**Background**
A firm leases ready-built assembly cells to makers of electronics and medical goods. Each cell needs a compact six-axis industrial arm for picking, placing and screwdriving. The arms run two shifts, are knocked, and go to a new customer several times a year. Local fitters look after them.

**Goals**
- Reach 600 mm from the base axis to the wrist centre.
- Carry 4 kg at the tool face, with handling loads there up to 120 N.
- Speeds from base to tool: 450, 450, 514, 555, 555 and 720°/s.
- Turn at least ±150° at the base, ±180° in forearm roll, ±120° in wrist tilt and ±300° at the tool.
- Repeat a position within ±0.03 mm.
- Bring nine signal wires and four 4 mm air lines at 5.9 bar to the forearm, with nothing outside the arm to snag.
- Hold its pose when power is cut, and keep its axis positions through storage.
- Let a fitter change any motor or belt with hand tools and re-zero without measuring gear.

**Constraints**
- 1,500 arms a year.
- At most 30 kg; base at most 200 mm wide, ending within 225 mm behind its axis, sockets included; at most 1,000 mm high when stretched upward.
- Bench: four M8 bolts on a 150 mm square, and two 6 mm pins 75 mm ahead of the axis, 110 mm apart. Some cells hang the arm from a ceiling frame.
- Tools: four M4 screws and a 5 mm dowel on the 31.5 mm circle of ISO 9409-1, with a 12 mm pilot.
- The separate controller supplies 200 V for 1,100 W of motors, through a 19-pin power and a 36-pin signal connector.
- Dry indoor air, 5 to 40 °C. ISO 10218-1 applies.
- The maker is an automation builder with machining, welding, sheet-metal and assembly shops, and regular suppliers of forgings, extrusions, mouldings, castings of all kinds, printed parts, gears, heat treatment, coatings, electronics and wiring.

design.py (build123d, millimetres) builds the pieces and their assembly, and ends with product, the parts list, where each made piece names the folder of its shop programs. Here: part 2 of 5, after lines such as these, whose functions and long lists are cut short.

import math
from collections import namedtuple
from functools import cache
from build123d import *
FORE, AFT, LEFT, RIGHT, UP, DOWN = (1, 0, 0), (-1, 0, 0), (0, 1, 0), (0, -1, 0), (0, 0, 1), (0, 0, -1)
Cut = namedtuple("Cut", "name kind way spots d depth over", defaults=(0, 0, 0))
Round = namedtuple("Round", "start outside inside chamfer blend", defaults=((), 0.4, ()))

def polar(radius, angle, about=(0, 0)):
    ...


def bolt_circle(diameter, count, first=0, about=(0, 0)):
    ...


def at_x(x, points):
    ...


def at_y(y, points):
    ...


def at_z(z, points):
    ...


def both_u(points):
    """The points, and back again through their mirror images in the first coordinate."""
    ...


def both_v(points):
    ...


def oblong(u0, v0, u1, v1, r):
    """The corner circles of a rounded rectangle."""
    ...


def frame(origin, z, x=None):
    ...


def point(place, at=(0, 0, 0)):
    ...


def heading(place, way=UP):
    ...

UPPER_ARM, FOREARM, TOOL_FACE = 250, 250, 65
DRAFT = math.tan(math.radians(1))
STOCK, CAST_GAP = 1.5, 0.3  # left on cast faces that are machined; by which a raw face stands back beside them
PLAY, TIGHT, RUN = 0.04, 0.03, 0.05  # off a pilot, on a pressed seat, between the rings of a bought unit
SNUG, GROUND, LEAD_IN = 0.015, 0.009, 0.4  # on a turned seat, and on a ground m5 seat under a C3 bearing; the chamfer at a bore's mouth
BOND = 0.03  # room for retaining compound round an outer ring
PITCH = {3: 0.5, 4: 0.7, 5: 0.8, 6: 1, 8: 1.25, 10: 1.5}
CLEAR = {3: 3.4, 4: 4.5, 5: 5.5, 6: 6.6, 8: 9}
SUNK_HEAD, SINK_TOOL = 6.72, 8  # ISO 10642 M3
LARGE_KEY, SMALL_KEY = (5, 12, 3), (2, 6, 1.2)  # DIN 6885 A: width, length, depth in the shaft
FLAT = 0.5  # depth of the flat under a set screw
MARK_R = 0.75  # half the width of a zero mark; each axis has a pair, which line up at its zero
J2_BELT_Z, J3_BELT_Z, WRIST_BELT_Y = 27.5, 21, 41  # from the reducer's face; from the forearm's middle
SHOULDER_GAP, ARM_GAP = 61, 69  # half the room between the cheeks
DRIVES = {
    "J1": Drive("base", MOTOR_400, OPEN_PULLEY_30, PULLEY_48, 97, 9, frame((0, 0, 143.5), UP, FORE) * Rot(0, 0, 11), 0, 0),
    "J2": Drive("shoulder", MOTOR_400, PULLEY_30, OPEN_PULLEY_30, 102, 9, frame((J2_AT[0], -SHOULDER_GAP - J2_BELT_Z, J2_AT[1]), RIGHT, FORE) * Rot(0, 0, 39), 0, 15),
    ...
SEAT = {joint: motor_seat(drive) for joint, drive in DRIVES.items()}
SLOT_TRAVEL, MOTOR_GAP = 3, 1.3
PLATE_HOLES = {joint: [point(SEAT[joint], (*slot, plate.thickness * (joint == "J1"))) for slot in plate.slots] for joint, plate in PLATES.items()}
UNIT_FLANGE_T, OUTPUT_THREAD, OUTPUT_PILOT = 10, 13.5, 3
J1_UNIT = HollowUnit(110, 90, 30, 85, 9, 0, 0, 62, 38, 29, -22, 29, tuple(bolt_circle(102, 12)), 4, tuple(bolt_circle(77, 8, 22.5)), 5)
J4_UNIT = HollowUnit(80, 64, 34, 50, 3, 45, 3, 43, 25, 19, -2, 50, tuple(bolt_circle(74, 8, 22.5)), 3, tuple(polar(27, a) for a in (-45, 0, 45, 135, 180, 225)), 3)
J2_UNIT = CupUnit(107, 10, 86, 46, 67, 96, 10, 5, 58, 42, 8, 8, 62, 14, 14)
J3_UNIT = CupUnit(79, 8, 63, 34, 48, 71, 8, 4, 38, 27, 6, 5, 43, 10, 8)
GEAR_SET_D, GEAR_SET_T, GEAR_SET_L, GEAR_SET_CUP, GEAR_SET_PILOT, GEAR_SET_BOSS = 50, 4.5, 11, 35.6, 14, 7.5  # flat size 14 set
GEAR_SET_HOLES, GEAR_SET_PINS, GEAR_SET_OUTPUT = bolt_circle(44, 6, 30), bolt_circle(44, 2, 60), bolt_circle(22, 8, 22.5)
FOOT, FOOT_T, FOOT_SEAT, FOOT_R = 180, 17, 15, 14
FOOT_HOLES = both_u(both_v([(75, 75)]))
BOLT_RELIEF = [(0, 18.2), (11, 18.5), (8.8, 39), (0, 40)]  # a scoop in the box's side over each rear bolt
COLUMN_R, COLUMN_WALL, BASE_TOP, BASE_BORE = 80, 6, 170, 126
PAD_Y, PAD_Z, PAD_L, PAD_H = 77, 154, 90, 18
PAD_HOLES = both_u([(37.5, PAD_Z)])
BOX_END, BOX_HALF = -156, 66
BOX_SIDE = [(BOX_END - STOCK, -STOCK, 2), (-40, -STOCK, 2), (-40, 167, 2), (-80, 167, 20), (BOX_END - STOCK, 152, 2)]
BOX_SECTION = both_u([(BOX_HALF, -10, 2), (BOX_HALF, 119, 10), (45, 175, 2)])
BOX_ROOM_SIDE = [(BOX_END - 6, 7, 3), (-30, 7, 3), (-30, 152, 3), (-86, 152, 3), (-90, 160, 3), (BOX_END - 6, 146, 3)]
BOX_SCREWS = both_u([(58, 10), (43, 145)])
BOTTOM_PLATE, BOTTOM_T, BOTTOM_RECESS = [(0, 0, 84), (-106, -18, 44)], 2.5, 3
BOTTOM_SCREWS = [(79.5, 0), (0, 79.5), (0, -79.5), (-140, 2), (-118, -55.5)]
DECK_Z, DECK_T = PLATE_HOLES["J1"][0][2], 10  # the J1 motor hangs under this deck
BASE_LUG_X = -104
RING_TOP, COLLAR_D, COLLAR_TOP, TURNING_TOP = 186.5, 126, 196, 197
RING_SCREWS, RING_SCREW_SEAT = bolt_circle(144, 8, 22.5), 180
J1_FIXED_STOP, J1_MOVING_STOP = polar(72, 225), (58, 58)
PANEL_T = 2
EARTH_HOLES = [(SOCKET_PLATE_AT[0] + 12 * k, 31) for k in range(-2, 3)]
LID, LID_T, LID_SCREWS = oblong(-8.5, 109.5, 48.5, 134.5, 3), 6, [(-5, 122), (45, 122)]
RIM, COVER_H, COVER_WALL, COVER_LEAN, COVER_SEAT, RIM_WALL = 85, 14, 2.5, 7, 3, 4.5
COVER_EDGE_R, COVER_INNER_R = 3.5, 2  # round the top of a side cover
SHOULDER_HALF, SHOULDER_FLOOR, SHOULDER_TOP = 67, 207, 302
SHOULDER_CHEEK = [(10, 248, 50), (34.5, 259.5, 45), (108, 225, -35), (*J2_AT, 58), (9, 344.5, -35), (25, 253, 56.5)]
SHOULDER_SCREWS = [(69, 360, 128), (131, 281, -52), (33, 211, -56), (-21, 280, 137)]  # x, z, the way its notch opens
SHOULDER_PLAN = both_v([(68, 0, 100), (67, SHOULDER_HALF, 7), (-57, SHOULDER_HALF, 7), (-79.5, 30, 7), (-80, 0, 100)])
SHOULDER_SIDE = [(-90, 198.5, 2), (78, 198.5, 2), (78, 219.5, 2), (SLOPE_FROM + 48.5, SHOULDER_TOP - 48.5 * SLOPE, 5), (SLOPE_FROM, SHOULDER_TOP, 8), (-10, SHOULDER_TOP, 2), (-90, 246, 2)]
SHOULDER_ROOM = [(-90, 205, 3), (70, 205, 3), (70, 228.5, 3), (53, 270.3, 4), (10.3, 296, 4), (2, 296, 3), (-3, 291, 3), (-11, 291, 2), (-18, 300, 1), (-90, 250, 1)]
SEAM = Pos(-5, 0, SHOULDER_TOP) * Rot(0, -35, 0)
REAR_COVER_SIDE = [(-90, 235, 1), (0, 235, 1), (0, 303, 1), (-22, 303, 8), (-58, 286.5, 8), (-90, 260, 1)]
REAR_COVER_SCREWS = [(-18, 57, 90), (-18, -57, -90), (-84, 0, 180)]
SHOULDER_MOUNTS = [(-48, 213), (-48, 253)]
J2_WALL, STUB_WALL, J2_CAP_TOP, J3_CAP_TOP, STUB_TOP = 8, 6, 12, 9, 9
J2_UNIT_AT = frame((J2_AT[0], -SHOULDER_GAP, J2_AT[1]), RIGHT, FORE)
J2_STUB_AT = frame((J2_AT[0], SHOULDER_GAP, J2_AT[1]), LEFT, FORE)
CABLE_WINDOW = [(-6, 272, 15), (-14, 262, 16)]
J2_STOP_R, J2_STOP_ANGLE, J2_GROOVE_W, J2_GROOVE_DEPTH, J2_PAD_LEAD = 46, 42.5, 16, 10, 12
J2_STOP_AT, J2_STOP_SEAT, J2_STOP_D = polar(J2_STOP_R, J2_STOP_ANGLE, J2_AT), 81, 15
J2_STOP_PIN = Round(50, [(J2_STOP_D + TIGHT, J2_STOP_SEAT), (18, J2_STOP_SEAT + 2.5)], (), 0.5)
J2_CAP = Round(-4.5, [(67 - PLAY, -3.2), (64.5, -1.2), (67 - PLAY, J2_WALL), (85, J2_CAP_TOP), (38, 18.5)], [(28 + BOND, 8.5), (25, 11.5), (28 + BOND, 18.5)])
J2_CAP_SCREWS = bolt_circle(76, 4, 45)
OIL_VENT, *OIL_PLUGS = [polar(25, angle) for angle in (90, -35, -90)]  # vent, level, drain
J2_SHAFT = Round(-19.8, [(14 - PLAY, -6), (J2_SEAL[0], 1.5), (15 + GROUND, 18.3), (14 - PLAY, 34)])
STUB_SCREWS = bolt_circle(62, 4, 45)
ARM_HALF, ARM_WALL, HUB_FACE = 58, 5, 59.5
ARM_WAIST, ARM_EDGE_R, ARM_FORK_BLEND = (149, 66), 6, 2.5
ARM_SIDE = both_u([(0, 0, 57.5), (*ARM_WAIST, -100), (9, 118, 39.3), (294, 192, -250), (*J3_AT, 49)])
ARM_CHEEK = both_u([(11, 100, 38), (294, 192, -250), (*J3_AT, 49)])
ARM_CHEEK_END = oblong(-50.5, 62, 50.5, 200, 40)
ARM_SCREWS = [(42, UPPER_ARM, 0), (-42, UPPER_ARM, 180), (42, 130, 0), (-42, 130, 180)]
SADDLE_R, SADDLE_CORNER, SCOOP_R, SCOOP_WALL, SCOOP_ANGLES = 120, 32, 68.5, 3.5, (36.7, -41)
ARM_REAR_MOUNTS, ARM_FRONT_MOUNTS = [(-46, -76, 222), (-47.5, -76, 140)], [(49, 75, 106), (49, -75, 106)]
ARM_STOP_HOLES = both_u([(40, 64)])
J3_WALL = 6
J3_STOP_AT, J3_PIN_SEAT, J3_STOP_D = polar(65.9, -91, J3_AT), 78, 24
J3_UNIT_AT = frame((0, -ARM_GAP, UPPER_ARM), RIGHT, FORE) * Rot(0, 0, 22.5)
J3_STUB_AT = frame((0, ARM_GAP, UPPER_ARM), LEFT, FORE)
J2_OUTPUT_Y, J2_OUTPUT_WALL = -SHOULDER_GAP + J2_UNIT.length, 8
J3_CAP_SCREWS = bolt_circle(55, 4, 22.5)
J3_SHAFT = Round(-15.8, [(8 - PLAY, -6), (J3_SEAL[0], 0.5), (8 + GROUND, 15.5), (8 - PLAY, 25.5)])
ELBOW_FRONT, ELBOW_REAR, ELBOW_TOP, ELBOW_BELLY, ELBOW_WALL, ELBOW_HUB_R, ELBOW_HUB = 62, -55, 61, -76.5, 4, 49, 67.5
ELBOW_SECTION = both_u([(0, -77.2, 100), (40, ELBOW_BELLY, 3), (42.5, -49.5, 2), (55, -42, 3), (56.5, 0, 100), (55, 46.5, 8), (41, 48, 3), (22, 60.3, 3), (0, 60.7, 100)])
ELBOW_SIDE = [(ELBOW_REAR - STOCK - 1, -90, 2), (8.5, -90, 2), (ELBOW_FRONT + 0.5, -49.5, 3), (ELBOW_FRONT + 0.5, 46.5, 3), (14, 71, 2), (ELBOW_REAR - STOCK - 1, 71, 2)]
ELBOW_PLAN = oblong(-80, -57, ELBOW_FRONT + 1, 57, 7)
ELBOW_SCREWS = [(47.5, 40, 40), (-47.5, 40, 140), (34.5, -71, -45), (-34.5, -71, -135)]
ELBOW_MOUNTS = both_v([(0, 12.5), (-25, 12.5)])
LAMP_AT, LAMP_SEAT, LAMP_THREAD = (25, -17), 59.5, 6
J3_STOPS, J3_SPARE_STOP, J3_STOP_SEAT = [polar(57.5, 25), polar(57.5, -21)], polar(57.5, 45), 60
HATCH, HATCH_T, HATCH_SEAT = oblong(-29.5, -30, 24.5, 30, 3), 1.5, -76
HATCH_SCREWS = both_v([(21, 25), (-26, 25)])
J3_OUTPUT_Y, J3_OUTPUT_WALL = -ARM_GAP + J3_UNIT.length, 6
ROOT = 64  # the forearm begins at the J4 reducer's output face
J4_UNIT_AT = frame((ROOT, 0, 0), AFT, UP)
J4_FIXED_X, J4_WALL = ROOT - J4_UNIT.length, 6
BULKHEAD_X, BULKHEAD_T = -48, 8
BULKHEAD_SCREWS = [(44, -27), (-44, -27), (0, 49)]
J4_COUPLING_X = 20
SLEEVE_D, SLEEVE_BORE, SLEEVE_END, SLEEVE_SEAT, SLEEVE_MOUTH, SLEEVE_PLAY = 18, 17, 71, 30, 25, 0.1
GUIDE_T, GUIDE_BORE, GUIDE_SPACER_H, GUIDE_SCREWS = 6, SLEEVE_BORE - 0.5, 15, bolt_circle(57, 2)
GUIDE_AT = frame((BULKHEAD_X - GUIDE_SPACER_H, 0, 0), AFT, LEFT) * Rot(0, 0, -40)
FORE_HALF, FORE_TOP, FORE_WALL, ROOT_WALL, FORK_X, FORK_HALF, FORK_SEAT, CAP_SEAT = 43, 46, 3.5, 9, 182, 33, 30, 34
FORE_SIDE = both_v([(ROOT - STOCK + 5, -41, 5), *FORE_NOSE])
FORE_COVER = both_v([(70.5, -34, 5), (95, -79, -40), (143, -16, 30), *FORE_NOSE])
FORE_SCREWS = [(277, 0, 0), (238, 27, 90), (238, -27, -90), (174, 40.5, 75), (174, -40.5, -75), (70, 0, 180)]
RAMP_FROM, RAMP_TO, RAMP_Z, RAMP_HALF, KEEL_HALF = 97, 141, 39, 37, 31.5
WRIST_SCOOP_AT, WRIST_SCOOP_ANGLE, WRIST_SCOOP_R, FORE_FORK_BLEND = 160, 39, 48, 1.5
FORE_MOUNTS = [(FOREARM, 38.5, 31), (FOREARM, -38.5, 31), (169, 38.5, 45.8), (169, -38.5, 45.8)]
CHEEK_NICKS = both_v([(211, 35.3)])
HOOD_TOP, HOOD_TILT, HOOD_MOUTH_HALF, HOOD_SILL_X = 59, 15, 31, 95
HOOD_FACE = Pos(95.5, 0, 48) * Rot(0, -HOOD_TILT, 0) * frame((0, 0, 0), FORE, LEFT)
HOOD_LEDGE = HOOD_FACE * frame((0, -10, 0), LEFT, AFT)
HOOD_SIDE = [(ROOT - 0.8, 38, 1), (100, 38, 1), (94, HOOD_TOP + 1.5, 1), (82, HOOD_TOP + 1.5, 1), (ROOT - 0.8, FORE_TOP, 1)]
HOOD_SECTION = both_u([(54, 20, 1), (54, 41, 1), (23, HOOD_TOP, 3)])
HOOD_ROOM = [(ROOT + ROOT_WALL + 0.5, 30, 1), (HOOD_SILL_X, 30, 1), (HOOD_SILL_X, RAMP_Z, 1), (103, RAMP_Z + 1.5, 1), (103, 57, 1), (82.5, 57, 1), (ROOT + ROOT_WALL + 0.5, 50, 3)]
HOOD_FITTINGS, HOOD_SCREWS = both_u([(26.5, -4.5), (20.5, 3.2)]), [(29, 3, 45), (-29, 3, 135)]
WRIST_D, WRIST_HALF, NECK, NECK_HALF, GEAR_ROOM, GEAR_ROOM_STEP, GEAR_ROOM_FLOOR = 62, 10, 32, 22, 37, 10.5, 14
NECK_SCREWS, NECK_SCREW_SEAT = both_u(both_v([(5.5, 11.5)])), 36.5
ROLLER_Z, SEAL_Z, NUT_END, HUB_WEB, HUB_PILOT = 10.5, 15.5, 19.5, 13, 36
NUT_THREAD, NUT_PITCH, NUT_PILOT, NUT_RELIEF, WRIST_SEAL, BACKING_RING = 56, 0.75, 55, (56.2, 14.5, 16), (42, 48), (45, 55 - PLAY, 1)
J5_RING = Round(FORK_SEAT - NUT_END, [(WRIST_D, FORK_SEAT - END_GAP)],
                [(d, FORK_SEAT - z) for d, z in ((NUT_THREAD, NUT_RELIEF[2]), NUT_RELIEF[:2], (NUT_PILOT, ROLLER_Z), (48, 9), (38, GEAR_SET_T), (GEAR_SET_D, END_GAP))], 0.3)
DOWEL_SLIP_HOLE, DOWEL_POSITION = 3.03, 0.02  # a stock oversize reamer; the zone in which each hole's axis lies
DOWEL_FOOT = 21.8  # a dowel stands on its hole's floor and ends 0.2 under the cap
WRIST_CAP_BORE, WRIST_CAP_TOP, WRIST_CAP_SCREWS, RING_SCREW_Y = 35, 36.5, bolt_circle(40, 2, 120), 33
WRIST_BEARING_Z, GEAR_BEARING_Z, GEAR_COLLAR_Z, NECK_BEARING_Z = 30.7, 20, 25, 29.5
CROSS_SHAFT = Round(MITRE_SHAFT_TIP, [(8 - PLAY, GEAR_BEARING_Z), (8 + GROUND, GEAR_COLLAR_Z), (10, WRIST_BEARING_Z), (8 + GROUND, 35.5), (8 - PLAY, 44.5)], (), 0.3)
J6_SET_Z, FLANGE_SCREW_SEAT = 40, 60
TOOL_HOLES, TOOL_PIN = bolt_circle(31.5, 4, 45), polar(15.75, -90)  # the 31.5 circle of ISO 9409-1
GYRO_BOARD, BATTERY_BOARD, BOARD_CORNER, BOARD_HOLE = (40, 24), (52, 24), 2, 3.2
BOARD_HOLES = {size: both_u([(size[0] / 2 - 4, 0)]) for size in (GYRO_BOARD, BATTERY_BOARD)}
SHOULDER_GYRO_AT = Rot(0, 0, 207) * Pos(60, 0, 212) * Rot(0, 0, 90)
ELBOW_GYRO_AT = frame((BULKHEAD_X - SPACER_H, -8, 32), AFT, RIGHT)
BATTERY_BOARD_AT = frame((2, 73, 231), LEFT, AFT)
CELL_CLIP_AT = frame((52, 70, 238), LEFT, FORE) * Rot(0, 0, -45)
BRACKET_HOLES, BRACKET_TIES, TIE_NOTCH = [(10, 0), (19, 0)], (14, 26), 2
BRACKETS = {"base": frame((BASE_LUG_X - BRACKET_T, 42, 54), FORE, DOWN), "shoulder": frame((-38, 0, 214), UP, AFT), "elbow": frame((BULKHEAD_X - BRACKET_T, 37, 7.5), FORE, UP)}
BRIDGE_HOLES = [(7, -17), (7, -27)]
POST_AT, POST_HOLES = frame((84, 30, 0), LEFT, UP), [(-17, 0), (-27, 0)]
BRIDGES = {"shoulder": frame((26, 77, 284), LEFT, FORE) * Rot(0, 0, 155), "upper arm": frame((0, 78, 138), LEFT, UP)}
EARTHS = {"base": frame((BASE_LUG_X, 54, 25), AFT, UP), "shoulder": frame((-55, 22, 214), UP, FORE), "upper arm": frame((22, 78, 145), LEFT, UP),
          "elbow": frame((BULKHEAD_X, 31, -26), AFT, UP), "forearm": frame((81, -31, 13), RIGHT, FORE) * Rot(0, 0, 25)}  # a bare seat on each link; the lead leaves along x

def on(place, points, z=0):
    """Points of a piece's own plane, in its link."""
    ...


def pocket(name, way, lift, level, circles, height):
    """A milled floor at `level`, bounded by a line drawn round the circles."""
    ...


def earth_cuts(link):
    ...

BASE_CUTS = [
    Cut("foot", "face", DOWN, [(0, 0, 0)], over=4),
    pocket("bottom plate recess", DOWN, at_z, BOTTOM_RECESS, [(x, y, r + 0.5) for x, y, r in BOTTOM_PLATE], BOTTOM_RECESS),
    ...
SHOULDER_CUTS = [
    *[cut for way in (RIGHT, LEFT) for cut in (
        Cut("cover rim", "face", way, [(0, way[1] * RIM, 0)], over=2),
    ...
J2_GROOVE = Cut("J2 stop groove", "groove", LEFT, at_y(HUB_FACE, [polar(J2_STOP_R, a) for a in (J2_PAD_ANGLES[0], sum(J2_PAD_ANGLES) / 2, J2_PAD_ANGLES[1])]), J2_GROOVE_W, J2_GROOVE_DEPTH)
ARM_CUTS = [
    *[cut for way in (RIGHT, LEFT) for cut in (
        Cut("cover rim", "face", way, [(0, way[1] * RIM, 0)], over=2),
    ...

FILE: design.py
ELBOW_CUTS = [
    Cut("cover rim", "face", AFT, [(ELBOW_REAR, 0, 0)], over=3),
    Cut("J4 screw seats", "flat", AFT, on(J4_UNIT_AT, J4_UNIT.body_holes, J4_UNIT.length + J4_WALL), 7, 0, 2),
    Cut("bulkhead seats", "flat", AFT, at_x(BULKHEAD_X + BULKHEAD_T, BULKHEAD_SCREWS), 13, 0, 2),
    Cut("bulkhead screws", "tap", AFT, at_x(BULKHEAD_X + BULKHEAD_T, BULKHEAD_SCREWS), 4, 9.5),
    Cut("cover screws", "tap", AFT, at_x(ELBOW_REAR, ELBOW_SCREWS), 4, 9),
    pocket("J3 zero mark", AFT, at_x, -48.5, [(-ELBOW_HUB - 2.5, 0, MARK_R), (5 - ELBOW_HUB, 0, MARK_R)], 0.8),
    Cut("J4 flange room", "round", FORE, [(ELBOW_FRONT, 0, 0)], 82, 12, 1),
    Cut("J4 reducer room", "round", FORE, [(50, 0, 0)], 65, 50 - J4_FIXED_X),
    Cut("J4 reducer pilot", "bore", FORE, [(J4_FIXED_X, 0, 0)], J4_UNIT.spigot, J4_WALL + 2),
    Cut("J4 reducer screws", "drill", FORE, on(J4_UNIT_AT, J4_UNIT.body_holes, J4_UNIT.length), CLEAR[3], J4_WALL + 1),
    *[Cut("hub face", "face", way, [(0, way[1] * ELBOW_HUB, 0)], over=2) for way in (RIGHT, LEFT)],
    Cut("J3 flange room", "round", RIGHT, [(0, -ELBOW_HUB, 0)], 81, 7.5),
    Cut("J3 reducer room", "round", RIGHT, [(0, -60, 0)], 65, 60 - OUTPUT_PILOT + J3_OUTPUT_Y),
    Cut("J3 output pilot", "bore", RIGHT, [(0, J3_OUTPUT_Y - OUTPUT_PILOT, 0)], J3_UNIT.output, OUTPUT_PILOT),
    Cut("datum bore", "ream", RIGHT, [(0, J3_OUTPUT_Y, 0)], 12, J3_OUTPUT_WALL + 2),
    Cut("J3 output screws", "drill", RIGHT, at_y(J3_OUTPUT_Y, bolt_circle(J3_UNIT.out_bolts, J3_UNIT.out_count)), CLEAR[5], 9),
    Cut("bearing shoulder", "round", LEFT, [(0, ELBOW_HUB, 0)], 61, 12),
    Cut("bearing seat", "bore", LEFT, [(0, ELBOW_HUB, 0)], 65 + BOND, 7),
    Cut("output screw seat", "flat", LEFT, [(0, J3_OUTPUT_Y + J3_OUTPUT_WALL, 0)], 38, 0, 2),
    Cut("stop bolt seats", "flat", LEFT, at_y(J3_STOP_SEAT, [*J3_STOPS, J3_SPARE_STOP]), 15, 0, 2),
    Cut("stop bolts", "tap", LEFT, at_y(J3_STOP_SEAT, [*J3_STOPS, J3_SPARE_STOP]), 8, 12),
    pocket("hatch seat", DOWN, at_z, HATCH_SEAT, [(x, y, r + 0.5) for x, y, r in HATCH], 2),
    Cut("hatch screws", "tap", DOWN, at_z(HATCH_SEAT, HATCH_SCREWS), 3, 6),
    Cut("accessory pad", "face", UP, [(0, 0, ELBOW_TOP)], over=2),
    Cut("accessory holes", "tap", UP, at_z(ELBOW_TOP, ELBOW_MOUNTS), 4, 7),
    pocket("J4 zero mark", UP, at_z, FORE_TOP, [(ELBOW_FRONT - 6, 0, MARK_R), (ELBOW_FRONT + 1, 0, MARK_R)], 4.5),
    Cut("lamp seat", "flat", UP, at_z(LAMP_SEAT, [LAMP_AT]), 14, 0, 2),
    Cut("lamp", "tap", UP, at_z(LAMP_SEAT, [LAMP_AT]), 8, 7),
]
USER_PLATE_THREADS = Cut("user plate screws", "tap", heading(HOOD_FACE), on(HOOD_FACE, HOOD_SCREWS), 3, 7.5)
CHEEK_DOWEL_HOLES = Cut("side ring dowels", "ream", LEFT, on(frame((FOREARM, 0, 0), LEFT, FORE), GEAR_SET_PINS, CAP_SEAT), DOWEL_SLIP_HOLE, 6, 3)
FOREARM_CUTS = [
    *[cut for way in (RIGHT, LEFT) for place in [frame((FOREARM, 0, 0), way, FORE)] for cut in (
        Cut("cover rim", "face", way, [(0, way[1] * FORE_HALF, 0)], over=2),
        Cut("cap seat", "round", way, on(place, [(0, 0)], CAP_SEAT), 46.6, 0, 3),
        Cut("cap bore", "bore", way, on(place, [(0, 0)], CAP_SEAT), WRIST_CAP_BORE, 6),
        Cut("side ring screw seats", "flat", way, on(place, GEAR_SET_HOLES, RING_SCREW_Y), 6.5, 0, 4),
        Cut("side ring screws", "drill", way, on(place, GEAR_SET_HOLES, CAP_SEAT), CLEAR[3], 6, 3),
        Cut("cap screws", "tap", way, on(place, WRIST_CAP_SCREWS, CAP_SEAT), 3, 6.5),
        Cut("cover screws", "tap", way, at_y(way[1] * FORE_HALF, FORE_SCREWS), 3, 5.5))],
    CHEEK_DOWEL_HOLES,
    *[cut for joint, way in (("J5", LEFT), ("J6", RIGHT)) for cut in (
        Cut("motor plate seats", "flat", way, PLATE_HOLES[joint], 12, 0, 2),
        Cut("motor plate screws", "tap", way, PLATE_HOLES[joint], 4, 10))],
    Cut("cable post seats", "flat", LEFT, on(POST_AT, POST_HOLES), 11, 0, 2),
    Cut("cable post screws", "tap", LEFT, on(POST_AT, POST_HOLES), 3, 10),
    *earth_cuts("forearm"),
    Cut("root", "face", AFT, [(ROOT, 0, 0)], over=3),
    Cut("J4 output pilot", "bore", AFT, [(ROOT, 0, 0)], J4_UNIT.cover, 3.3),
    Cut("sleeve seat", "bore", AFT, [(ROOT + 3.3, 0, 0)], SLEEVE_SEAT, 3.7),
    Cut("cable way", "round", AFT, [(SLEEVE_END, 0, 0)], SLEEVE_MOUTH, 3.5),
    Cut("J4 output screws", "tap", AFT, on(J4_UNIT_AT, J4_UNIT.flange_holes), 3, 11),
    pocket("fork faces", UP, at_z, -32, oblong(205, -FORK_SEAT, 295, FORK_SEAT, 10), 64),
    pocket("fork lead-in", UP, at_z, -32, both_v([(277, 10.2 - FORK_SEAT, 10), (297, 3 - FORK_SEAT, 10)]), 64),
    pocket("J4 zero mark", UP, at_z, FORE_TOP, [(ROOT - 1, 0, MARK_R), (ROOT + 2.5, 0, MARK_R)], 4.5),
    *[pocket("cheek nick", RIGHT, at_y, 1 - FORK_HALF, [(x, z, 1.5), (x, z * 1.05, 1.5)], FORE_HALF - FORK_HALF + 1) for x, z in CHEEK_NICKS],
    Cut("user plate seat", "pocket", heading(HOOD_LEDGE), on(HOOD_LEDGE, oblong(-RAMP_HALF - 0.5, 0, RAMP_HALF + 0.5, 7, 3.3)), [6.6] * 4, 0, 22),
    USER_PLATE_THREADS,
    Cut("accessory holes", "tap", UP, FORE_MOUNTS, 4, 6, 1),
]

# ---------------------------------------------------------------- holes and seats of the turned and milled pieces
J1_RING_CUTS = [
    Cut("base screws", "drill", UP, at_z(RING_TOP, RING_SCREWS), CLEAR[6], 17.5),
    Cut("base screw heads", "flat", UP, at_z(RING_TOP, RING_SCREWS), 11, RING_TOP - RING_SCREW_SEAT),
    Cut("stop bolt", "tap", UP, at_z(RING_TOP, [J1_FIXED_STOP]), 8, 19),
    Cut("reducer screws", "tap", DOWN, at_z(BASE_TOP, J1_UNIT.flange_holes), 4, 11.5),
    pocket("zero mark", FORE, at_x, COLLAR_D / 2 - 0.4, [(0, RING_TOP + 3, MARK_R), (0, COLLAR_TOP, MARK_R)], 0.4),
]
TURNING_PLATE_CUTS = [Cut("J1 screws", "drill", UP, at_z(TURNING_TOP, J1_UNIT.body_holes), CLEAR[5], 8)]
J2_STOP_PIN_CUTS = [Cut("pulling thread", "tap", UP, [(0, 0, J2_STOP_PIN.outside[-1][1])], 6, 8)]
J2_CAP_CUTS = [Cut("screws", "drill", UP, at_z(J2_CAP_TOP, J2_CAP_SCREWS), CLEAR[4], 5),
               Cut("oil vent, level and drain", "tap", UP, at_z(J2_CAP_TOP, [OIL_VENT, *OIL_PLUGS]), 6, J2_CAP_TOP - J2_CAP.start + 2)]
J3_CAP_CUTS = [Cut("screws", "drill", UP, at_z(J3_CAP_TOP, J3_CAP_SCREWS), CLEAR[3], 4)]
STUB_CUTS = [Cut("screws", "drill", UP, at_z(STUB_TOP, STUB_SCREWS), CLEAR[3], 4)]
WRIST_CAP_CUTS = [Cut("screws", "drill", UP, at_z(WRIST_CAP_TOP, WRIST_CAP_SCREWS), CLEAR[3], 2.7)]
BEARING_NUT_CUTS = [Cut("pin spanner holes", "drill", UP, at_z(NUT_END, bolt_circle(51.6, 4)), 2, 2)]
RING_DOWEL_HOLES = Cut("dowels", "ream", UP, at_z(FORK_SEAT - GEAR_SET_T, GEAR_SET_PINS), 3, FORK_SEAT - GEAR_SET_T - DOWEL_FOOT)
J5_RING_CUTS = [Cut("cheek screws", "tap", UP, at_z(FORK_SEAT - GEAR_SET_T, GEAR_SET_HOLES), 3, 6), RING_DOWEL_HOLES,
                pocket("zero mark", RIGHT, at_y, 0.3 - WRIST_D / 2, [(0, J5_RING.start, MARK_R), (0, FORK_SEAT, MARK_R)], 0.3)]
J6_RING_CUTS = [Cut("cheek screws", "tap", UP, at_z(FORK_SEAT, GEAR_SET_HOLES), 3, 13.5)]
CYLINDER_CUTS = [
    Cut("neck screws", "drill", UP, at_z(J6_SET_Z, NECK_SCREWS), CLEAR[3], 8.5),
    Cut("neck screw heads", "flat", UP, at_z(J6_SET_Z, NECK_SCREWS), 6, J6_SET_Z - NECK_SCREW_SEAT),
    Cut("circular spline screws", "tap", UP, at_z(J6_SET_Z, GEAR_SET_HOLES), 3, 4.5),
    pocket("zero mark", AFT, at_x, -29.7, [(0, 53, MARK_R), (0, 60, MARK_R)], 0.3),
]
FLANGE_SCREWS = GEAR_SET_OUTPUT[1:]
OUTPUT_HUB_CUTS = [Cut("screws", "drill", UP, at_z(HUB_WEB, GEAR_SET_OUTPUT), CLEAR[3], 2.3)]
TOOL_FLANGE_CUTS = [
    Cut("tool pilot", "bore", UP, [(0, 0, TOOL_FACE)], 12, 5.5),
    Cut("flexspline screws", "drill", UP, at_z(TOOL_FACE, FLANGE_SCREWS), CLEAR[3], 12.5),
    Cut("flexspline screw heads", "flat", UP, at_z(TOOL_FACE, FLANGE_SCREWS), 6.5, TOOL_FACE - FLANGE_SCREW_SEAT),  # DIN 974-1
    Cut("tool screws", "tap", UP, at_z(TOOL_FACE, TOOL_HOLES), 4, 6),
    Cut("tool dowel", "ream", UP, at_z(TOOL_FACE, [TOOL_PIN]), 5, 5),
    pocket("zero mark", AFT, at_x, -29.7, [(0, 59.5, MARK_R), (0, TOOL_FACE, MARK_R)], 0.3),
]
WRIST_BLANK = Round(-17, [(45 + SNUG, -11), (48, -WRIST_HALF), (79, WRIST_HALF), (WRIST_SEAL[0], FORK_SEAT - SEAL_Z), (HUB_PILOT - PLAY, FORK_SEAT - HUB_WEB), (GEAR_SET_PILOT - PLAY, 21)], (), 0.3)
WRIST_RING_CUTS = [
    Cut("pilot bearing seat", "bore", LEFT, [(0, 21, 0)], 9 + BOND, 4.1),
    Cut("pilot bearing relief", "flat", LEFT, [(0, 17, 0)], 7, 0.5),
    Cut("gear room", "round", RIGHT, [(0, -17, 0)], GEAR_ROOM, 17 + GEAR_ROOM_STEP),
    Cut("gear room floor", "round", RIGHT, [(0, GEAR_ROOM_STEP, 0)], 30.5, GEAR_ROOM_FLOOR - GEAR_ROOM_STEP),
    Cut("flexspline screws", "drill", RIGHT, at_y(GEAR_ROOM_FLOOR, GEAR_SET_OUTPUT), CLEAR[3], 5.5),
    Cut("flexspline screw heads", "sink", RIGHT, at_y(GEAR_ROOM_FLOOR, GEAR_SET_OUTPUT), SUNK_HEAD),
    Cut("shaft way", "flat", FORE, [(NECK, 0, 0)], 14, 16),
    Cut("bearing seat", "bore", FORE, [(NECK, 0, 0)], 16 + BOND, NECK - GEAR_BEARING_Z),
    Cut("cylinder screws", "tap", FORE, at_x(NECK, NECK_SCREWS), 3, 6.5),
    pocket("zero mark", UP, at_z, WRIST_D / 2 - 0.3, [(0, 4, MARK_R), (0, WRIST_HALF, MARK_R)], 0.3),
    Cut("grease plug", "tap", AFT, [(-WRIST_D / 2, 0, 0)], 8, 16),
    Cut("accessory holes", "tap", UP, at_z(NECK_HALF, both_v([(27, 6)])), 4, 5),
]
GUIDE_CUTS = [Cut("screws", "flat", UP, at_z(GUIDE_T, GUIDE_SCREWS), CLEAR[3], GUIDE_T + 0.3)]
BULKHEAD_AT = frame((BULKHEAD_X, 0, 0), FORE, LEFT)
BULKHEAD_CUTS = [
    Cut("bearing seat", "bore", UP, [(0, 0, BULKHEAD_T)], 37 + BOND, BULKHEAD_T + 0.3),  # right through: the reducer locates the J4 shaft, and the outer ring is bonded where it comes to lie
    Cut("elbow screws", "drill", UP, at_z(BULKHEAD_T, BULKHEAD_SCREWS), CLEAR[4], 8.3),
    Cut("motor plate and earth screws", "tap", UP, [(y, z, BULKHEAD_T) for _, y, z in [*PLATE_HOLES["J4"], point(EARTHS["elbow"])]], 4, 9.5),
    Cut("board, bracket and guide screws", "tap", UP,
        [(y, z, BULKHEAD_T) for _, y, z in on(ELBOW_GYRO_AT, BOARD_HOLES[GYRO_BOARD]) + on(BRACKETS["elbow"], BRACKET_HOLES) + on(GUIDE_AT, GUIDE_SCREWS)], 3, 9),
]


def key_seat(shaft_d, key, z):
    width, length, depth = key
    return pocket("key seat", FORE, at_x, shaft_d / 2 - depth, [(0, z - (length - width) / 2, width / 2), (0, z + (length - width) / 2, width / 2)], depth)


def shaft_flat(shaft_d, z):
    return pocket("set screw flat", FORE, at_x, shaft_d / 2 - FLAT, [(-8, z, 3), (8, z, 3)], FLAT)


KEY_Z = {"J2": -13, "J3": -11, "J5": 26.3, "J6": 43.5, "mitre": 15}
J2_SHAFT_CUTS = [key_seat(14, LARGE_KEY, KEY_Z["J2"]), shaft_flat(14, J2_BELT_Z), Cut("end screw", "tap", DOWN, [(0, 0, J2_SHAFT.start)], 5, 11.5)]
J3_SHAFT_CUTS = [key_seat(8, SMALL_KEY, KEY_Z["J3"]), shaft_flat(8, J3_BELT_Z), Cut("end screw", "tap", DOWN, [(0, 0, J3_SHAFT.start)], 3, 8.5)]
J4_SHAFT_CUTS = [shaft_flat(25, DRIVES["J4"].hub.position.X), Cut("coupling screw", "tap", FORE, [(17, 0, J4_COUPLING_X)], 4, 6.5)]
J5_SHAFT_CUTS = [key_seat(8, SMALL_KEY, KEY_Z["J5"]), shaft_flat(8, WRIST_BELT_Y)]
MITRE_SHAFT_END = [key_seat(8, SMALL_KEY, KEY_Z["mitre"]), Cut("gear screw", "tap", DOWN, [(0, 0, CROSS_SHAFT.start)], 3, 8.5)]
CROSS_SHAFT_CUTS = [*MITRE_SHAFT_END, shaft_flat(8, WRIST_BELT_Y)]
J6_SHAFT_CUTS = [*MITRE_SHAFT_END, key_seat(8, SMALL_KEY, KEY_Z["J6"])]
LID_CUTS = [pocket("socket room", UP, at_z, 1.5, oblong(-1, 114, 41, 130, 5.5), LID_T - 1.5), Cut("screws", "drill", UP, at_z(LID_T, LID_SCREWS), CLEAR[3], LID_T + 0.3)]
SOCKET_PLATE_CUTS = [Cut("earth screws", "tap", UP, at_z(PANEL_T, EARTH_HOLES), 3, 3)]


# ================================================================ features
def tangents(circles):
    """The outward direction, in radians, of each straight that joins circles (u, v, r) taken anticlockwise. A negative r is a hollow."""
    return [math.atan2(b[1] - a[1], b[0] - a[0]) - math.acos((a[2] - b[2]) / math.dist(a[:2], b[:2])) for a, b in zip(circles, [*circles[1:], circles[0]])]


def wrap(circles, inset=0):
    """The face inside a line drawn round the circles."""
    normals, arcs = tangents(circles), []
    for k, (u, v, r) in enumerate(circles):
        turn = (normals[k] - normals[k - 1]) % math.tau - (math.tau if r < 0 else 0)
        arcs.append([polar(r - inset, math.degrees(normals[k - 1] + turn * part), (u, v)) for part in (0, 0.5, 1)])
    return Face(Wire([edge for k, arc in enumerate(arcs) for edge in (Edge.make_line(arcs[k - 1][2], arc[0]), Edge.make_three_point_arc(*arc))]))


def rounded(corners, inset=0):
    """The corner circles of an anticlockwise polygon (u, v, corner radius) whose sides are moved in by `inset`."""
    circles = []
    for before, (u, v, r), after in zip([corners[-1], *corners], corners, [*corners[1:], corners[0]]):
        come, go = math.atan2(v - before[1], u - before[0]), math.atan2(after[1] - v, after[0] - u)
        turn = (go - come + math.pi) % math.tau - math.pi
        r = math.copysign(r, turn)
        circles.append((*polar((r + inset) / math.cos(turn / 2), math.degrees(come + turn / 2) + 90, (u, v)), r))
    return circles


def slab(circles, plane, start, end, inset=0, mode=Mode.ADD):
    """Extrudes an outline between two offsets of a plane."""
    extrude(plane.offset(start) * wrap(circles, inset), end - start, dir=plane.z_dir, mode=mode)


def tapered(circles, plane, levels, mode=Mode.ADD):
    """Lofts an outline through (offset, inset) levels."""
    loft([plane.offset(offset) * wrap(circles, inset) for offset, inset in levels], ruled=True, mode=mode)


def drafted(circles, half, true_at, mode=Mode.ADD):
    """A side outline drawn to both sides of the parting y = 0, true to size at y = true_at."""
    tapered(circles, Plane.XZ, [(y, (abs(y) - true_at) * DRAFT) for y in (-half, 0, half)], mode)

def bosses(spots, way, radius, height, above=0, mode=Mode.ADD):
    """Round bosses with their tops at the spots, or `above` them; they widen a little toward the root."""
    with Locations(*[frame(spot, way) * Pos(0, 0, above) for spot in spots]):
        Cone(radius + (height + above) * 1.5 * DRAFT, radius, height + above, align=(Align.CENTER, Align.CENTER, Align.MAX), mode=mode)


def spun(points, place=Location(), mode=Mode.ADD):
    """Revolves an outline of (radius, z) about the z of a place."""
    revolve(place * (Plane.XZ * Face(Wire.make_polygon(points))), Axis(place.position, heading(place)), mode=mode)


def contour(shape, inside=False):
    """The (radius, z) corners of a turned shape's outside or bore, with a lead-in on each edge that stands out."""
    steps, sign = (shape.inside, -1) if inside else (shape.outside, 1)
    sizes = [-math.inf, *[sign * d / 2 for d, _ in steps], -math.inf]
    grooves = {k for k in range(1, len(steps) + 1) if sizes[k] < min(sizes[k - 1], sizes[k + 1])}
    points, start = [], shape.start
    for k, (d, end) in enumerate(steps, 1):
        for other, z, way in ((k - 1, start, 1), (k + 1, end, -1)):
            lead = other not in grooves and (d, z) != shape.blend[:2] and sizes[k] - sizes[other] > 1.5 * shape.chamfer and end - start > 2.5 * shape.chamfer
            points += [(d / 2 - sign * shape.chamfer, z), (d / 2, z + way * shape.chamfer)][::way] if lead else [(d / 2, z)]
        start = end
    return points


def turned(shape, place=Location()):
    bore = contour(shape, True) or [(0, shape.start), (0, shape.outside[-1][1])]
    spun(contour(shape) + bore[::-1], place)


def pilot_drill(cut):
    """Diameter and depth of the drilled hole that a tapped, reamed or plain hole starts from."""
    if cut.kind == "tap":
        return round(cut.d - PITCH[cut.d] + 0.01, 1), cut.depth + 3 * PITCH[cut.d]
    if cut.kind == "ream":
        return round(cut.d - (0.2 if cut.d < 13 else 0.5), 1), cut.depth + 1
    return cut.d, cut.depth


def hole_shape(cut):
    """The room that the tools of a round feature leave, about z with its mouth at 0."""
    r = cut.d / 2
    if cut.kind in ("drill", "tap", "ream"):
        d, depth = pilot_drill(cut)
        side = [(r, cut.over), (r, -cut.depth), *([(d / 2, -cut.depth), (d / 2, -depth)] if d < cut.d else []), (0, -depth - 0.3 * d)]
    elif cut.kind == "sink":
        side = [(SINK_TOOL / 2, cut.over + 1), (SINK_TOOL / 2, SINK_TOOL / 2 - r), (0, -r)]
    elif cut.kind == "bore":
        side = [(r + LEAD_IN + 0.1, 0.1), (r, -LEAD_IN), (r, -cut.depth), (0, -cut.depth)]
    else:
        side = [(r, 0 if cut.kind == "back" else cut.over), (r, -cut.depth), (0, -cut.depth)]
    with BuildPart() as hole:
        spun([(0, side[0][1]), *side])
    return hole.part


def anticlockwise(circles):
    area = sum(a[0] * b[1] - a[1] * b[0] for a, b in zip(circles, [*circles[1:], circles[0]]))
    return circles if area >= 0 else circles[::-1]


def milled_shape(cut):
    """The room that a facing cut, a pocket or a groove leaves."""
    plane = Plane(cut.spots[0], z_dir=cut.way)
    flat = [plane.to_local_coords(Vector(spot)) for spot in cut.spots]
    with BuildPart() as room:
        if cut.kind == "face":
            slab(oblong(-500, -500, 500, 500, 1), plane, 0, cut.over)
        elif cut.kind == "pocket":
            slab(anticlockwise([(p.X, p.Y, d / 2) for p, d in zip(flat, cut.d)]), plane, 0, cut.over)
        else:
            with BuildSketch(plane):
                SlotArc(Edge.make_three_point_arc(*flat), cut.d)
            extrude(amount=cut.depth, dir=-plane.z_dir)
    return room.part


def machine(cuts):
    """Takes faces, pockets, grooves and holes out of the part being built."""
    rooms = []
    for cut in cuts:
        if cut.kind in ("face", "pocket", "groove"):
            rooms.append(milled_shape(cut))
        else:
            hole = hole_shape(cut)
            rooms += [frame(spot, cut.way) * hole for spot in cut.spots]
    add(rooms, mode=Mode.SUBTRACT)


def notch(screw, radius, reach=14):
    """The outline of a screw's notch or boss, which runs out through the wall beside it."""
    return [(*screw[:2], radius), (*polar(reach, screw[2], screw[:2]), radius + 1)]


def cheek_pocket(outline, screws, side, floor, rim, wall, boss):
    """The hollow behind a side cover, less the bosses of its screws. side: 1 right, -1 left."""
    with BuildPart() as hollow:
        tapered(outline, Plane.XZ, [(side * floor, wall + 1), (side * (floor + 1), wall), (side * (rim + 4), wall)])
        for screw in screws:
            slab(notch(screw, boss), Plane.XZ, side * (floor - 1), side * (rim + 5), mode=Mode.SUBTRACT)
    return hollow.part


def forked(skin, fork, radius, from_x=-math.inf):
    """A casting's outside with its fork taken out, and the fork's rim blended."""
    with BuildPart() as body:
        add(skin)
        add(fork, mode=Mode.SUBTRACT)
        fillet([edge for edge in body.edges(Select.NEW) if edge.center().X > from_x], radius)
    return body.part


def motor_window(joint, start, end):
    """Room for a motor over the whole travel of its slots."""
    drive = DRIVES[joint]
    half = drive.motor.frame / 2 + MOTOR_GAP
    corners = [(*point(Rot(0, 0, drive.turn), (u, v, 0))[:2], r) for u, v, r in oblong(-half, -half, half, half, half / 4)]
    slab([(u + math.copysign(SLOT_TRAVEL / 2, u), v, r) for u, v, r in corners], Plane(SEAT[joint]), start, end)


# ================================================================ castings
@cache
def base_skin():
    with BuildPart() as box:
        drafted(rounded(BOX_SIDE), BOX_HALF + 1, BOX_HALF)
        slab(rounded(BOX_SECTION), Plane.YZ, -170, 0, mode=Mode.INTERSECT)
    with BuildPart() as skin:
        drafted(oblong(-FOOT / 2, -3.5, FOOT / 2 + STOCK, FOOT_T + 1, 3), FOOT / 2, 0)
        slab(oblong(-FOOT / 2 - 0.2, -FOOT / 2 - 0.2, FOOT / 2 + STOCK + 0.2, FOOT / 2 + 0.2, FOOT_R), Plane.XY, -5, 25, mode=Mode.INTERSECT)
        with BuildSketch(Plane.XZ):
            with BuildLine():
                Polyline((COLUMN_R, 24), (COLUMN_R, BASE_TOP + 2), (0, BASE_TOP + 2), (0, 10), (COLUMN_R + 6, 10), (COLUMN_R + 6, 16))
                RadiusArc((COLUMN_R + 6, 16), (COLUMN_R, 24), 8.4)
            make_face()
        revolve(axis=Axis.Z)
        add(box.part)
        drafted(oblong(-PAD_L / 2, PAD_Z - PAD_H / 2, PAD_L / 2, PAD_Z + PAD_H / 2 + 1, 2), PAD_Y + STOCK, PAD_Y)
        for hole in FOOT_HOLES[2:]:
            spun(BOLT_RELIEF, Pos(*hole), Mode.SUBTRACT)
    return skin.part


@cache
def base_room():
    """: the column and the box are one room, open at the top, the bottom and the rear."""
    motor = SEAT["J1"].position
    with BuildPart() as deck:
        slab(oblong(-134, -90, -33, 90, 3), Plane.XY, DECK_Z + 1, DECK_Z + DECK_T - 2)
        bosses(PLATE_HOLES["J1"], DOWN, 6.5, DECK_T, STOCK)
        slab([(0, 0, 26), (motor.X, motor.Y, 19.5)], Plane.XY, DECK_Z - 5, DECK_Z + 15, mode=Mode.SUBTRACT)
    with BuildPart() as room:
        slab(rounded(BOX_ROOM_SIDE), Plane.XZ, -BOX_HALF, BOX_HALF)
        slab(rounded(BOX_SECTION, 5), Plane.YZ, -170, 0, mode=Mode.INTERSECT)
        inner, mouth = COLUMN_R - COLUMN_WALL, BASE_BORE / 2 - STOCK
        spun([(0, -6), (inner, -6), (inner, 148), (inner - 5, 153), (mouth, 153), (mouth, BASE_TOP + 6), (0, BASE_TOP + 6)])
        slab(BOTTOM_PLATE, Plane.XY, -6, 12, 9)
        add(deck.part, mode=Mode.SUBTRACT)
        slab(oblong(35, 0, 70, 50, 3), Plane.YZ, BASE_LUG_X - STOCK, BASE_LUG_X + 7, mode=Mode.SUBTRACT)
        bosses(at_x(BOX_END, BOX_SCREWS), AFT, 6, 14, 8, Mode.SUBTRACT)
        bosses(at_z(13, BOTTOM_SCREWS[3:]), UP, 4, 8, mode=Mode.SUBTRACT)
        for way in (LEFT, RIGHT):
            bosses(at_y(-way[1] * 53, PAD_HOLES), way, 7.5, 20, mode=Mode.SUBTRACT)
            bosses([(0, -way[1] * 67, PAD_Z)], way, 4.5, 8.5, mode=Mode.SUBTRACT)
    return room.part


def make_base():
    with BuildPart() as base:
        add(base_skin())
        add(base_room(), mode=Mode.SUBTRACT)
        machine(BASE_CUTS)
    return base.part


@cache
def shoulder_skin():
    with BuildPart() as skin:
        drafted(rounded(SHOULDER_SIDE), SHOULDER_HALF + 1, 0)
        slab(rounded(SHOULDER_PLAN), Plane.XY, 190, 310, mode=Mode.INTERSECT)
        for side in (1, -1):
            tapered(SHOULDER_CHEEK, Plane.XZ, [(side * y, (y - RIM) * DRAFT) for y in (SHOULDER_GAP + CAST_GAP, RIM + STOCK)])
        bosses(on(J2_UNIT_AT, [(0, 0)]), LEFT, 54.5, 2, STOCK)
        bosses([(0, 0, TURNING_TOP)], DOWN, 60, 5, STOCK)
        bosses(at_z(TURNING_TOP, [J1_MOVING_STOP]), DOWN, 8, 5, STOCK)
    return skin.part


@cache
def shoulder_room():
    """: the motor's room, open under the rear cover, and the hollows of both cheeks."""
    with BuildPart() as room:
        slab(rounded(SHOULDER_ROOM), Plane.XZ, -SHOULDER_HALF, SHOULDER_HALF)
        slab(rounded(SHOULDER_PLAN, 6), Plane.XY, 190, 310, mode=Mode.INTERSECT)
        bosses([(0, 0, SHOULDER_FLOOR)], UP, 45, 4, STOCK, Mode.SUBTRACT)
        bosses(at_z(224, [J1_MOVING_STOP]), UP, 9, 22, mode=Mode.SUBTRACT)
        bosses(on(SHOULDER_GYRO_AT, BOARD_HOLES[GYRO_BOARD]) + on(BRACKETS["shoulder"], BRACKET_HOLES), UP, 3.5, 11, STOCK, Mode.SUBTRACT)
        bosses([point(EARTHS["shoulder"])], UP, 4.8, 11, STOCK, Mode.SUBTRACT)
        bosses(on(SEAM, REAR_COVER_SCREWS), heading(SEAM), 5, 10.5, 8, Mode.SUBTRACT)
        for way in (LEFT, RIGHT):
            bosses(at_y(-way[1] * 54.5, SHOULDER_MOUNTS), way, 5, 8, mode=Mode.SUBTRACT)
        add(cheek_pocket(SHOULDER_CHEEK, SHOULDER_SCREWS, 1, SHOULDER_GAP + J2_WALL + 1, RIM, RIM_WALL, 5))
        add(cheek_pocket(SHOULDER_CHEEK, SHOULDER_SCREWS, -1, SHOULDER_GAP + STUB_WALL + 1, RIM, RIM_WALL, 5))
        slab(notch((*J2_STOP_AT, J2_STOP_ANGLE), 12), Plane.XZ, -SHOULDER_HALF, -J2_STOP_SEAT - STOCK, mode=Mode.SUBTRACT)
        bosses(PLATE_HOLES["J2"], RIGHT, 6, 8, STOCK, Mode.SUBTRACT)
        bosses(on(BATTERY_BOARD_AT, BOARD_HOLES[BATTERY_BOARD]) + on(BRIDGES["shoulder"], BRIDGE_HOLES) + on(CELL_CLIP_AT, [(0, 0)]), LEFT, 3.5, 13, STOCK, Mode.SUBTRACT)
        bosses(on(J2_UNIT_AT, [(0, 0)]), LEFT, J2_UNIT.pilot / 2 - 2, 11, 2)
        bosses(on(J2_STUB_AT, [(0, 0)]), RIGHT, 25, 9, 2)
        motor_window("J2", -18, 3)
        slab(CABLE_WINDOW, Plane.XZ, -72, -58)
    return room.part


def make_shoulder():
    with BuildPart() as shoulder:
        add(shoulder_skin())
        add(shoulder_room(), mode=Mode.SUBTRACT)
        machine(SHOULDER_CUTS)
    return shoulder.part


@cache
def arm_fork(grown=0):
    """What the elbow and the folded forearm sweep between the upper arm's cheeks."""
    half, axis = ARM_GAP + CAST_GAP + grown, (0, 0, UPPER_ARM)
    with BuildPart() as fork:
        with Locations(frame(axis, LEFT, UP)):
            Cylinder(SADDLE_R + grown, 2 * half)
        fillet(fork.edges().filter_by(GeomType.CIRCLE), SADDLE_CORNER + grown)
        for angle in SCOOP_ANGLES:
            with Locations(Pos(*axis) * Rot(0, 180 - angle, 0) * Pos(0, 0, 125) * Rot(0, 0, 180 * (angle > 0))):
                Cylinder(SCOOP_R + min(grown, SCOOP_WALL), 130)
        if not grown:
            bosses(on(J3_UNIT_AT, [(0, 0)]), LEFT, 40, 2, STOCK, Mode.SUBTRACT)
    return fork.part


@cache
def arm_skin():
    with BuildPart() as blended:
        slab(ARM_SIDE, Plane.XZ, -ARM_HALF, ARM_HALF, -0.8)
        fillet(blended.edges().filter_by(Axis.Y, reverse=True), ARM_EDGE_R)
    with BuildPart() as hub_sides:
        for side in (1, -1):
            slab(oblong(-70, -70, 70, 104, 1), Plane.XZ, side * (ARM_HALF - ARM_EDGE_R + 0.5), side * 95)
            tapered(ARM_CHEEK_END, Plane.XZ, [(side * y, (y - RIM) * DRAFT) for y in (50, 96)], Mode.SUBTRACT)
            bosses([(0, -side * HUB_FACE, 0)], (0, -side, 0), 58.3, 9, STOCK, Mode.SUBTRACT)
        add(blended.part, mode=Mode.SUBTRACT)
    with BuildPart() as skin:
        drafted(ARM_SIDE, RIM + STOCK, RIM)
        add(hub_sides.part, mode=Mode.SUBTRACT)
    return skin.part


@cache
def arm_room():
    """: the reducer's well, the body's room and the hollows of both cheeks."""
    floor = ARM_GAP + J3_WALL + 1
    with BuildPart() as room:
        inner = ARM_HALF - ARM_WALL
        tapered(both_u([(0, 0, 53.5), (*ARM_WAIST, -104.5), (0, 95, 44)]), Plane.XZ, [(-inner, 3), (3 - inner, 0), (inner - 3, 0), (inner, 3)])
        slab(oblong(-42, 67, 42, 128, 30), Plane.XZ, -floor - 2, ARM_GAP)
        slab(oblong(-41.5, 100, 41.5, 141, 10), Plane.XZ, -ARM_GAP - 1.5, ARM_GAP + 1.5)
        add(arm_fork(ARM_WALL), mode=Mode.SUBTRACT)
        bosses([(0, J2_OUTPUT_Y + J2_OUTPUT_WALL, 0)], LEFT, 57.5, 55, STOCK, Mode.SUBTRACT)
        bosses([(0, HUB_FACE - J2_GROOVE_DEPTH - 4, 0)], RIGHT, 58, 15, mode=Mode.SUBTRACT)
        bosses(at_y(37, ARM_STOP_HOLES), RIGHT, 9, 21, mode=Mode.SUBTRACT)
        bosses([(0, J2_OUTPUT_Y - OUTPUT_PILOT - STOCK, 0)], LEFT, 51.5, 46)
        bosses([(0, 40, 0)], RIGHT, 28.5, 25)
        add(Pos(0, 2 * STOCK, 0) * milled_shape(J2_GROOVE._replace(d=J2_GROOVE_W - 2 * STOCK, depth=J2_GROOVE_DEPTH + STOCK)))
        bosses([(0, 0, 0)], LEFT, 10, 22)
        bosses(on(J3_UNIT_AT, [(0, 0)]), LEFT, J3_UNIT.pilot / 2 - 2, 9, 2)
        bosses(on(J3_STUB_AT, [(0, 0)]), RIGHT, 25, 9, 2)
        for side in (1, -1):
            add(cheek_pocket(ARM_CHEEK, ARM_SCREWS, side, floor, RIM, RIM_WALL, 4.5))
        bosses(PLATE_HOLES["J3"], RIGHT, 4.5, 7, STOCK, Mode.SUBTRACT)
        bosses(on(BRIDGES["upper arm"], BRIDGE_HOLES), LEFT, 4, 4, STOCK, Mode.SUBTRACT)
        bosses([point(EARTHS["upper arm"])], LEFT, 4.8, 4, STOCK, Mode.SUBTRACT)
        bosses(at_y(J3_PIN_SEAT, [J3_STOP_AT]), LEFT, 17, 4, STOCK, Mode.SUBTRACT)
        for way, spots in ((AFT, ARM_REAR_MOUNTS), (FORE, ARM_FRONT_MOUNTS)):
            bosses(spots, way, 4.5, 12, mode=Mode.SUBTRACT)
        motor_window("J3", -30, 7)
    return room.part


def arm_outside():
    return forked(arm_skin(), arm_fork(), ARM_FORK_BLEND)


def make_upper_arm():
    with BuildPart() as arm:
        add(arm_outside())
        add(arm_room(), mode=Mode.SUBTRACT)
        machine(ARM_CUTS)
    return arm.part


@cache
def elbow_skin():
    with BuildPart() as skin:
        drafted(rounded(ELBOW_SIDE), 58, 0)
        slab(rounded(ELBOW_SECTION), Plane.YZ, -70, 70, mode=Mode.INTERSECT)
        slab(ELBOW_PLAN, Plane.XY, -90, 70, mode=Mode.INTERSECT)
        drafted(oblong(-30, 55, 5, ELBOW_TOP + 1, 1), 17.5, 17.5)
        for way in (LEFT, RIGHT):
            spun([(0, 25), (ELBOW_HUB_R + 1.8, 25), (ELBOW_HUB_R + 1.2, 56), (ELBOW_HUB_R + 0.2, 59), (ELBOW_HUB_R, ELBOW_HUB + STOCK), (0, ELBOW_HUB + STOCK)], frame((0, 0, 0), way, FORE))
        bosses(at_y(J3_STOP_SEAT, [*J3_STOPS, J3_SPARE_STOP]), LEFT, 6.5, 16, STOCK)
    return skin.part


@cache
def elbow_room():
    """: one room open at the rear, the hatch and the left hub, and the wells of two reducers."""
    with BuildPart() as room:
        slab(rounded(ELBOW_SECTION, ELBOW_WALL), Plane.YZ, ELBOW_REAR - 6, J4_FIXED_X - J4_WALL - 1)
        slab(rounded([(10, 38, 3), (45, 38, 3), (45, 50, 3), (33, 56, 3), (10, 56, 3)]), Plane.XZ, -22, 22)
        slab(oblong(36.5, -38, 51, 33, 5), Plane.YZ, 10, 45)
        bosses([(0, J3_OUTPUT_Y + J3_OUTPUT_WALL, 0)], LEFT, 36, 30, STOCK, Mode.SUBTRACT)
        bosses(at_z(49, ELBOW_MOUNTS), DOWN, 4.5, 10, mode=Mode.SUBTRACT)
        for screw in ELBOW_SCREWS:
            slab(notch(screw, 4.5), Plane.YZ, ELBOW_REAR - 8, ELBOW_REAR + 14, mode=Mode.SUBTRACT)
        for screw, way in zip(BULKHEAD_SCREWS, (0, 180, 90)):
            slab(notch((*screw, way), 5), Plane.YZ, BULKHEAD_X + BULKHEAD_T + 1, BULKHEAD_X + 23, mode=Mode.SUBTRACT)
        bosses(at_x(BULKHEAD_X + BULKHEAD_T, BULKHEAD_SCREWS), AFT, 4.5, 3, STOCK, Mode.SUBTRACT)
        spun([(0, 20), (21, 20), (21, 31.5), (31, 31.5), (31, 51.5), (39.5, 51.5), (39.5, 66), (0, 66)], frame((0, 0, 0), FORE, UP))
        spun([(0, 39.5), (31, 39.5), (31, 61.5), (39, 61.5), (39, 72), (0, 72)], frame((0, 0, 0), RIGHT, UP))
        spun([(0, 45), (34, 45), (34, 56.5), (29, 56.5), (29, 72), (0, 72)], frame((0, 0, 0), LEFT, UP))
        slab(oblong(-22, -24, 17, 24, 6), Plane.XY, ELBOW_BELLY - 4, ELBOW_BELLY + 8)
    return room.part


def make_elbow():
    with BuildPart() as elbow:
        add(elbow_skin())
        add(elbow_room(), mode=Mode.SUBTRACT)
        machine(ELBOW_CUTS)
    return elbow.part


def ramp(side, start, grown=0):
    """The side outline of a recess that runs out of the forearm's top (side 1) or bottom (side -1)."""
    corners = [(start, RAMP_Z, 1), (RAMP_FROM + 1, RAMP_Z, 10), (2 * RAMP_TO - RAMP_FROM - 6, 2 * FORE_TOP - RAMP_Z, 1), (2 * RAMP_TO - RAMP_FROM - 6, HOOD_TOP + 3, 1), (start, HOOD_TOP + 3, 1)]
    return rounded([(x, side * z, r) for x, z, r in corners][::side], -grown)


@cache
def forearm_hollows(grown=0):
    """The fork with its two scoops, the ramp before the user sockets and the rebates beside the keel."""
    with BuildPart() as recess:
        slab(ramp(1, RAMP_FROM - 8, grown), Plane.XZ, -RAMP_HALF - 2 * grown, RAMP_HALF + 2 * grown)
        split(bisect_by=Plane(HOOD_FACE).offset(STOCK - 1.5 * grown))
    with BuildPart() as hollows:
        for side in (1, -1):
            with Locations(Pos(WRIST_SCOOP_AT, 0, side * FORE_TOP) * Rot(0, 90 + side * WRIST_SCOOP_ANGLE, 0) * Pos(-side * WRIST_SCOOP_R, 0, 20) * Rot(0, 0, 90 + side * 90)):
                Cylinder(WRIST_SCOOP_R + grown, 60)
        slab(oblong(150, -FORK_HALF + 0.5 - grown, 200, FORK_HALF - 0.5 + grown, 1), Plane.XY, -52, 52, mode=Mode.INTERSECT)
        slab(oblong(FORK_X, -FORK_HALF, 296, FORK_HALF, 10), Plane.XY, -54, 54, -grown)
        add(recess.part)
        for side in (1, -1):
            slab(ramp(-1, 58, grown), Plane.XZ, side * (KEEL_HALF - grown), side * 50)
            bosses([(FOREARM, side * FORK_SEAT, 0)], (0, -side, 0), 30.5, 9, STOCK, Mode.SUBTRACT)
            bosses([(FOREARM, side * FORK_SEAT, 0)], (0, -side, 0), WRIST_CAP_BORE / 2 - 2, 9, 2)
    return hollows.part


@cache
def forearm_skin():
    with BuildPart() as skin:
        drafted(rounded(HOOD_SIDE), FORE_HALF + STOCK, FORE_HALF)
        slab(rounded(HOOD_SECTION), Plane.YZ, 50, 110, mode=Mode.INTERSECT)
        drafted(FORE_SIDE, FORE_HALF + STOCK, FORE_HALF)
    return skin.part


def hood_room():
    """The way from the motors' room to the hood's mouth, less the bosses of the plate's screws."""
    with BuildPart() as room:
        slab(rounded(HOOD_ROOM), Plane.XZ, -HOOD_MOUTH_HALF, HOOD_MOUTH_HALF)
        slab(rounded(HOOD_SECTION, FORE_WALL), Plane.YZ, 50, 110, mode=Mode.INTERSECT)
        for screw in HOOD_SCREWS:
            slab(notch(screw, 3.2), Plane(HOOD_FACE), -11.5, 12, mode=Mode.SUBTRACT)
    return room.part


@cache
def forearm_room():
    """: the motors' room, open to both sides and through the hood, and the hollows of both cheeks."""
    inner, back = FORE_TOP - FORE_WALL - 0.5, ROOT + ROOT_WALL
    with BuildPart() as room:
        slab(oblong(back, -inner, FORK_X - 4, inner, 4), Plane.XZ, -FORK_HALF - FORE_WALL - 2, FORK_HALF + FORE_WALL + 2)
        slab(FORE_SIDE, Plane.XZ, -50, 50, FORE_WALL + 0.3, Mode.INTERSECT)
        add(forearm_hollows(FORE_WALL), mode=Mode.SUBTRACT)
        for side in (1, -1):
            for screw in FORE_SCREWS[3:5]:
                slab(notch(screw, 3.5), Plane.XZ, side * 31, side * 45, mode=Mode.SUBTRACT)
            add(cheek_pocket(FORE_COVER, FORE_SCREWS[:5], side, FORK_HALF + FORE_WALL, FORE_HALF, FORE_WALL + 0.2, 3.5))
        slab(oblong(50, -60, back + 0.5, 60, 1), Plane.XZ, -60, 60, mode=Mode.SUBTRACT)
        for lug, side in (((141, 21.5, 170, 50), -1), ((141, -50, 170, -21.5), -1), ((60, -5, 87, 19), 1), ((60, -50, 92.5, 4), 1), ((115, 9, 128, 50), 1)):
            slab(oblong(*lug, 3), Plane.XZ, side * 24, side * 31, mode=Mode.SUBTRACT)
        slab(oblong(60, -50, 92, -12, 3), Plane.XZ, -29, -22, mode=Mode.SUBTRACT)
        bosses(PLATE_HOLES["J5"] + on(POST_AT, POST_HOLES), LEFT, 4.2, 3, STOCK, Mode.SUBTRACT)
        bosses([*PLATE_HOLES["J6"], point(EARTHS["forearm"])], RIGHT, 4.2, 3, STOCK, Mode.SUBTRACT)
        add(hood_room())
    return room.part


def forearm_outside():
    return forked(forearm_skin(), forearm_hollows(), FORE_FORK_BLEND, WRIST_SCOOP_AT - 10)


def make_forearm():
    with BuildPart() as forearm:
        add(forearm_outside())
        add(forearm_room(), mode=Mode.SUBTRACT)
        machine(FOREARM_CUTS)
    return forearm.part


# ================================================================ moulded covers
# Each form gives the outside for wall = 0 and the room inside for the wall's thickness; the rim lies on z = 0.
def screw_notches(screws, radius, seat, wall):
    for screw in screws:
        start = -2 if wall else seat
        tapered(notch(screw, radius + 0.8 * wall), Plane.XY, [(z, (seat - z) * 2 * DRAFT) for z in (start, 35)], Mode.SUBTRACT)


def pan(outline, wall):
    lean = COVER_LEAN / COVER_H
    with BuildPart() as form:
        tapered(outline, Plane.XY, [(z, z * lean + wall * math.hypot(1, lean)) for z in (-bool(wall), COVER_H - wall)])
        fillet(form.edges().group_by(Axis.Z)[-1], COVER_INNER_R if wall else COVER_EDGE_R)
    return form.part


def shoulder_cover_form(wall=0, left=False):
    with BuildPart() as form:
        add(pan(SHOULDER_CHEEK, wall))
        screw_notches(SHOULDER_SCREWS, 6, COVER_SEAT, wall)
        if left:
            mirror(about=Plane.YZ, mode=Mode.REPLACE)
    return form.part


def arm_cover_form(wall=0):
    with BuildPart() as form:
        add(pan(ARM_CHEEK, wall))
        split(bisect_by=Plane(Pos(0, UPPER_ARM + 28, COVER_H) * Rot(-19, 0, 0)).offset(-wall), keep=Keep.BOTTOM)
        screw_notches(ARM_SCREWS, 6, COVER_SEAT, wall)
    return form.part


def rear_cover_form(wall=0):
    with BuildPart() as form:
        tapered(oblong(-110, -SHOULDER_HALF + 0.1, -3, SHOULDER_HALF - 0.1, 4), Plane.XY, [(z, wall + z * 2 * DRAFT) for z in (-bool(wall), 25)])
        slab(rounded(SHOULDER_PLAN, wall), Plane(SEAM.inverse()), 230, 310, mode=Mode.INTERSECT)
        slab(rounded(REAR_COVER_SIDE, wall), Plane(SEAM.inverse() * Plane.XZ.location), -70, 70, mode=Mode.INTERSECT)
        screw_notches(REAR_COVER_SCREWS, 5, COVER_SEAT, wall)
    return form.part


ELBOW_COVER_AT = frame((ELBOW_REAR, 0, 0), AFT, RIGHT)
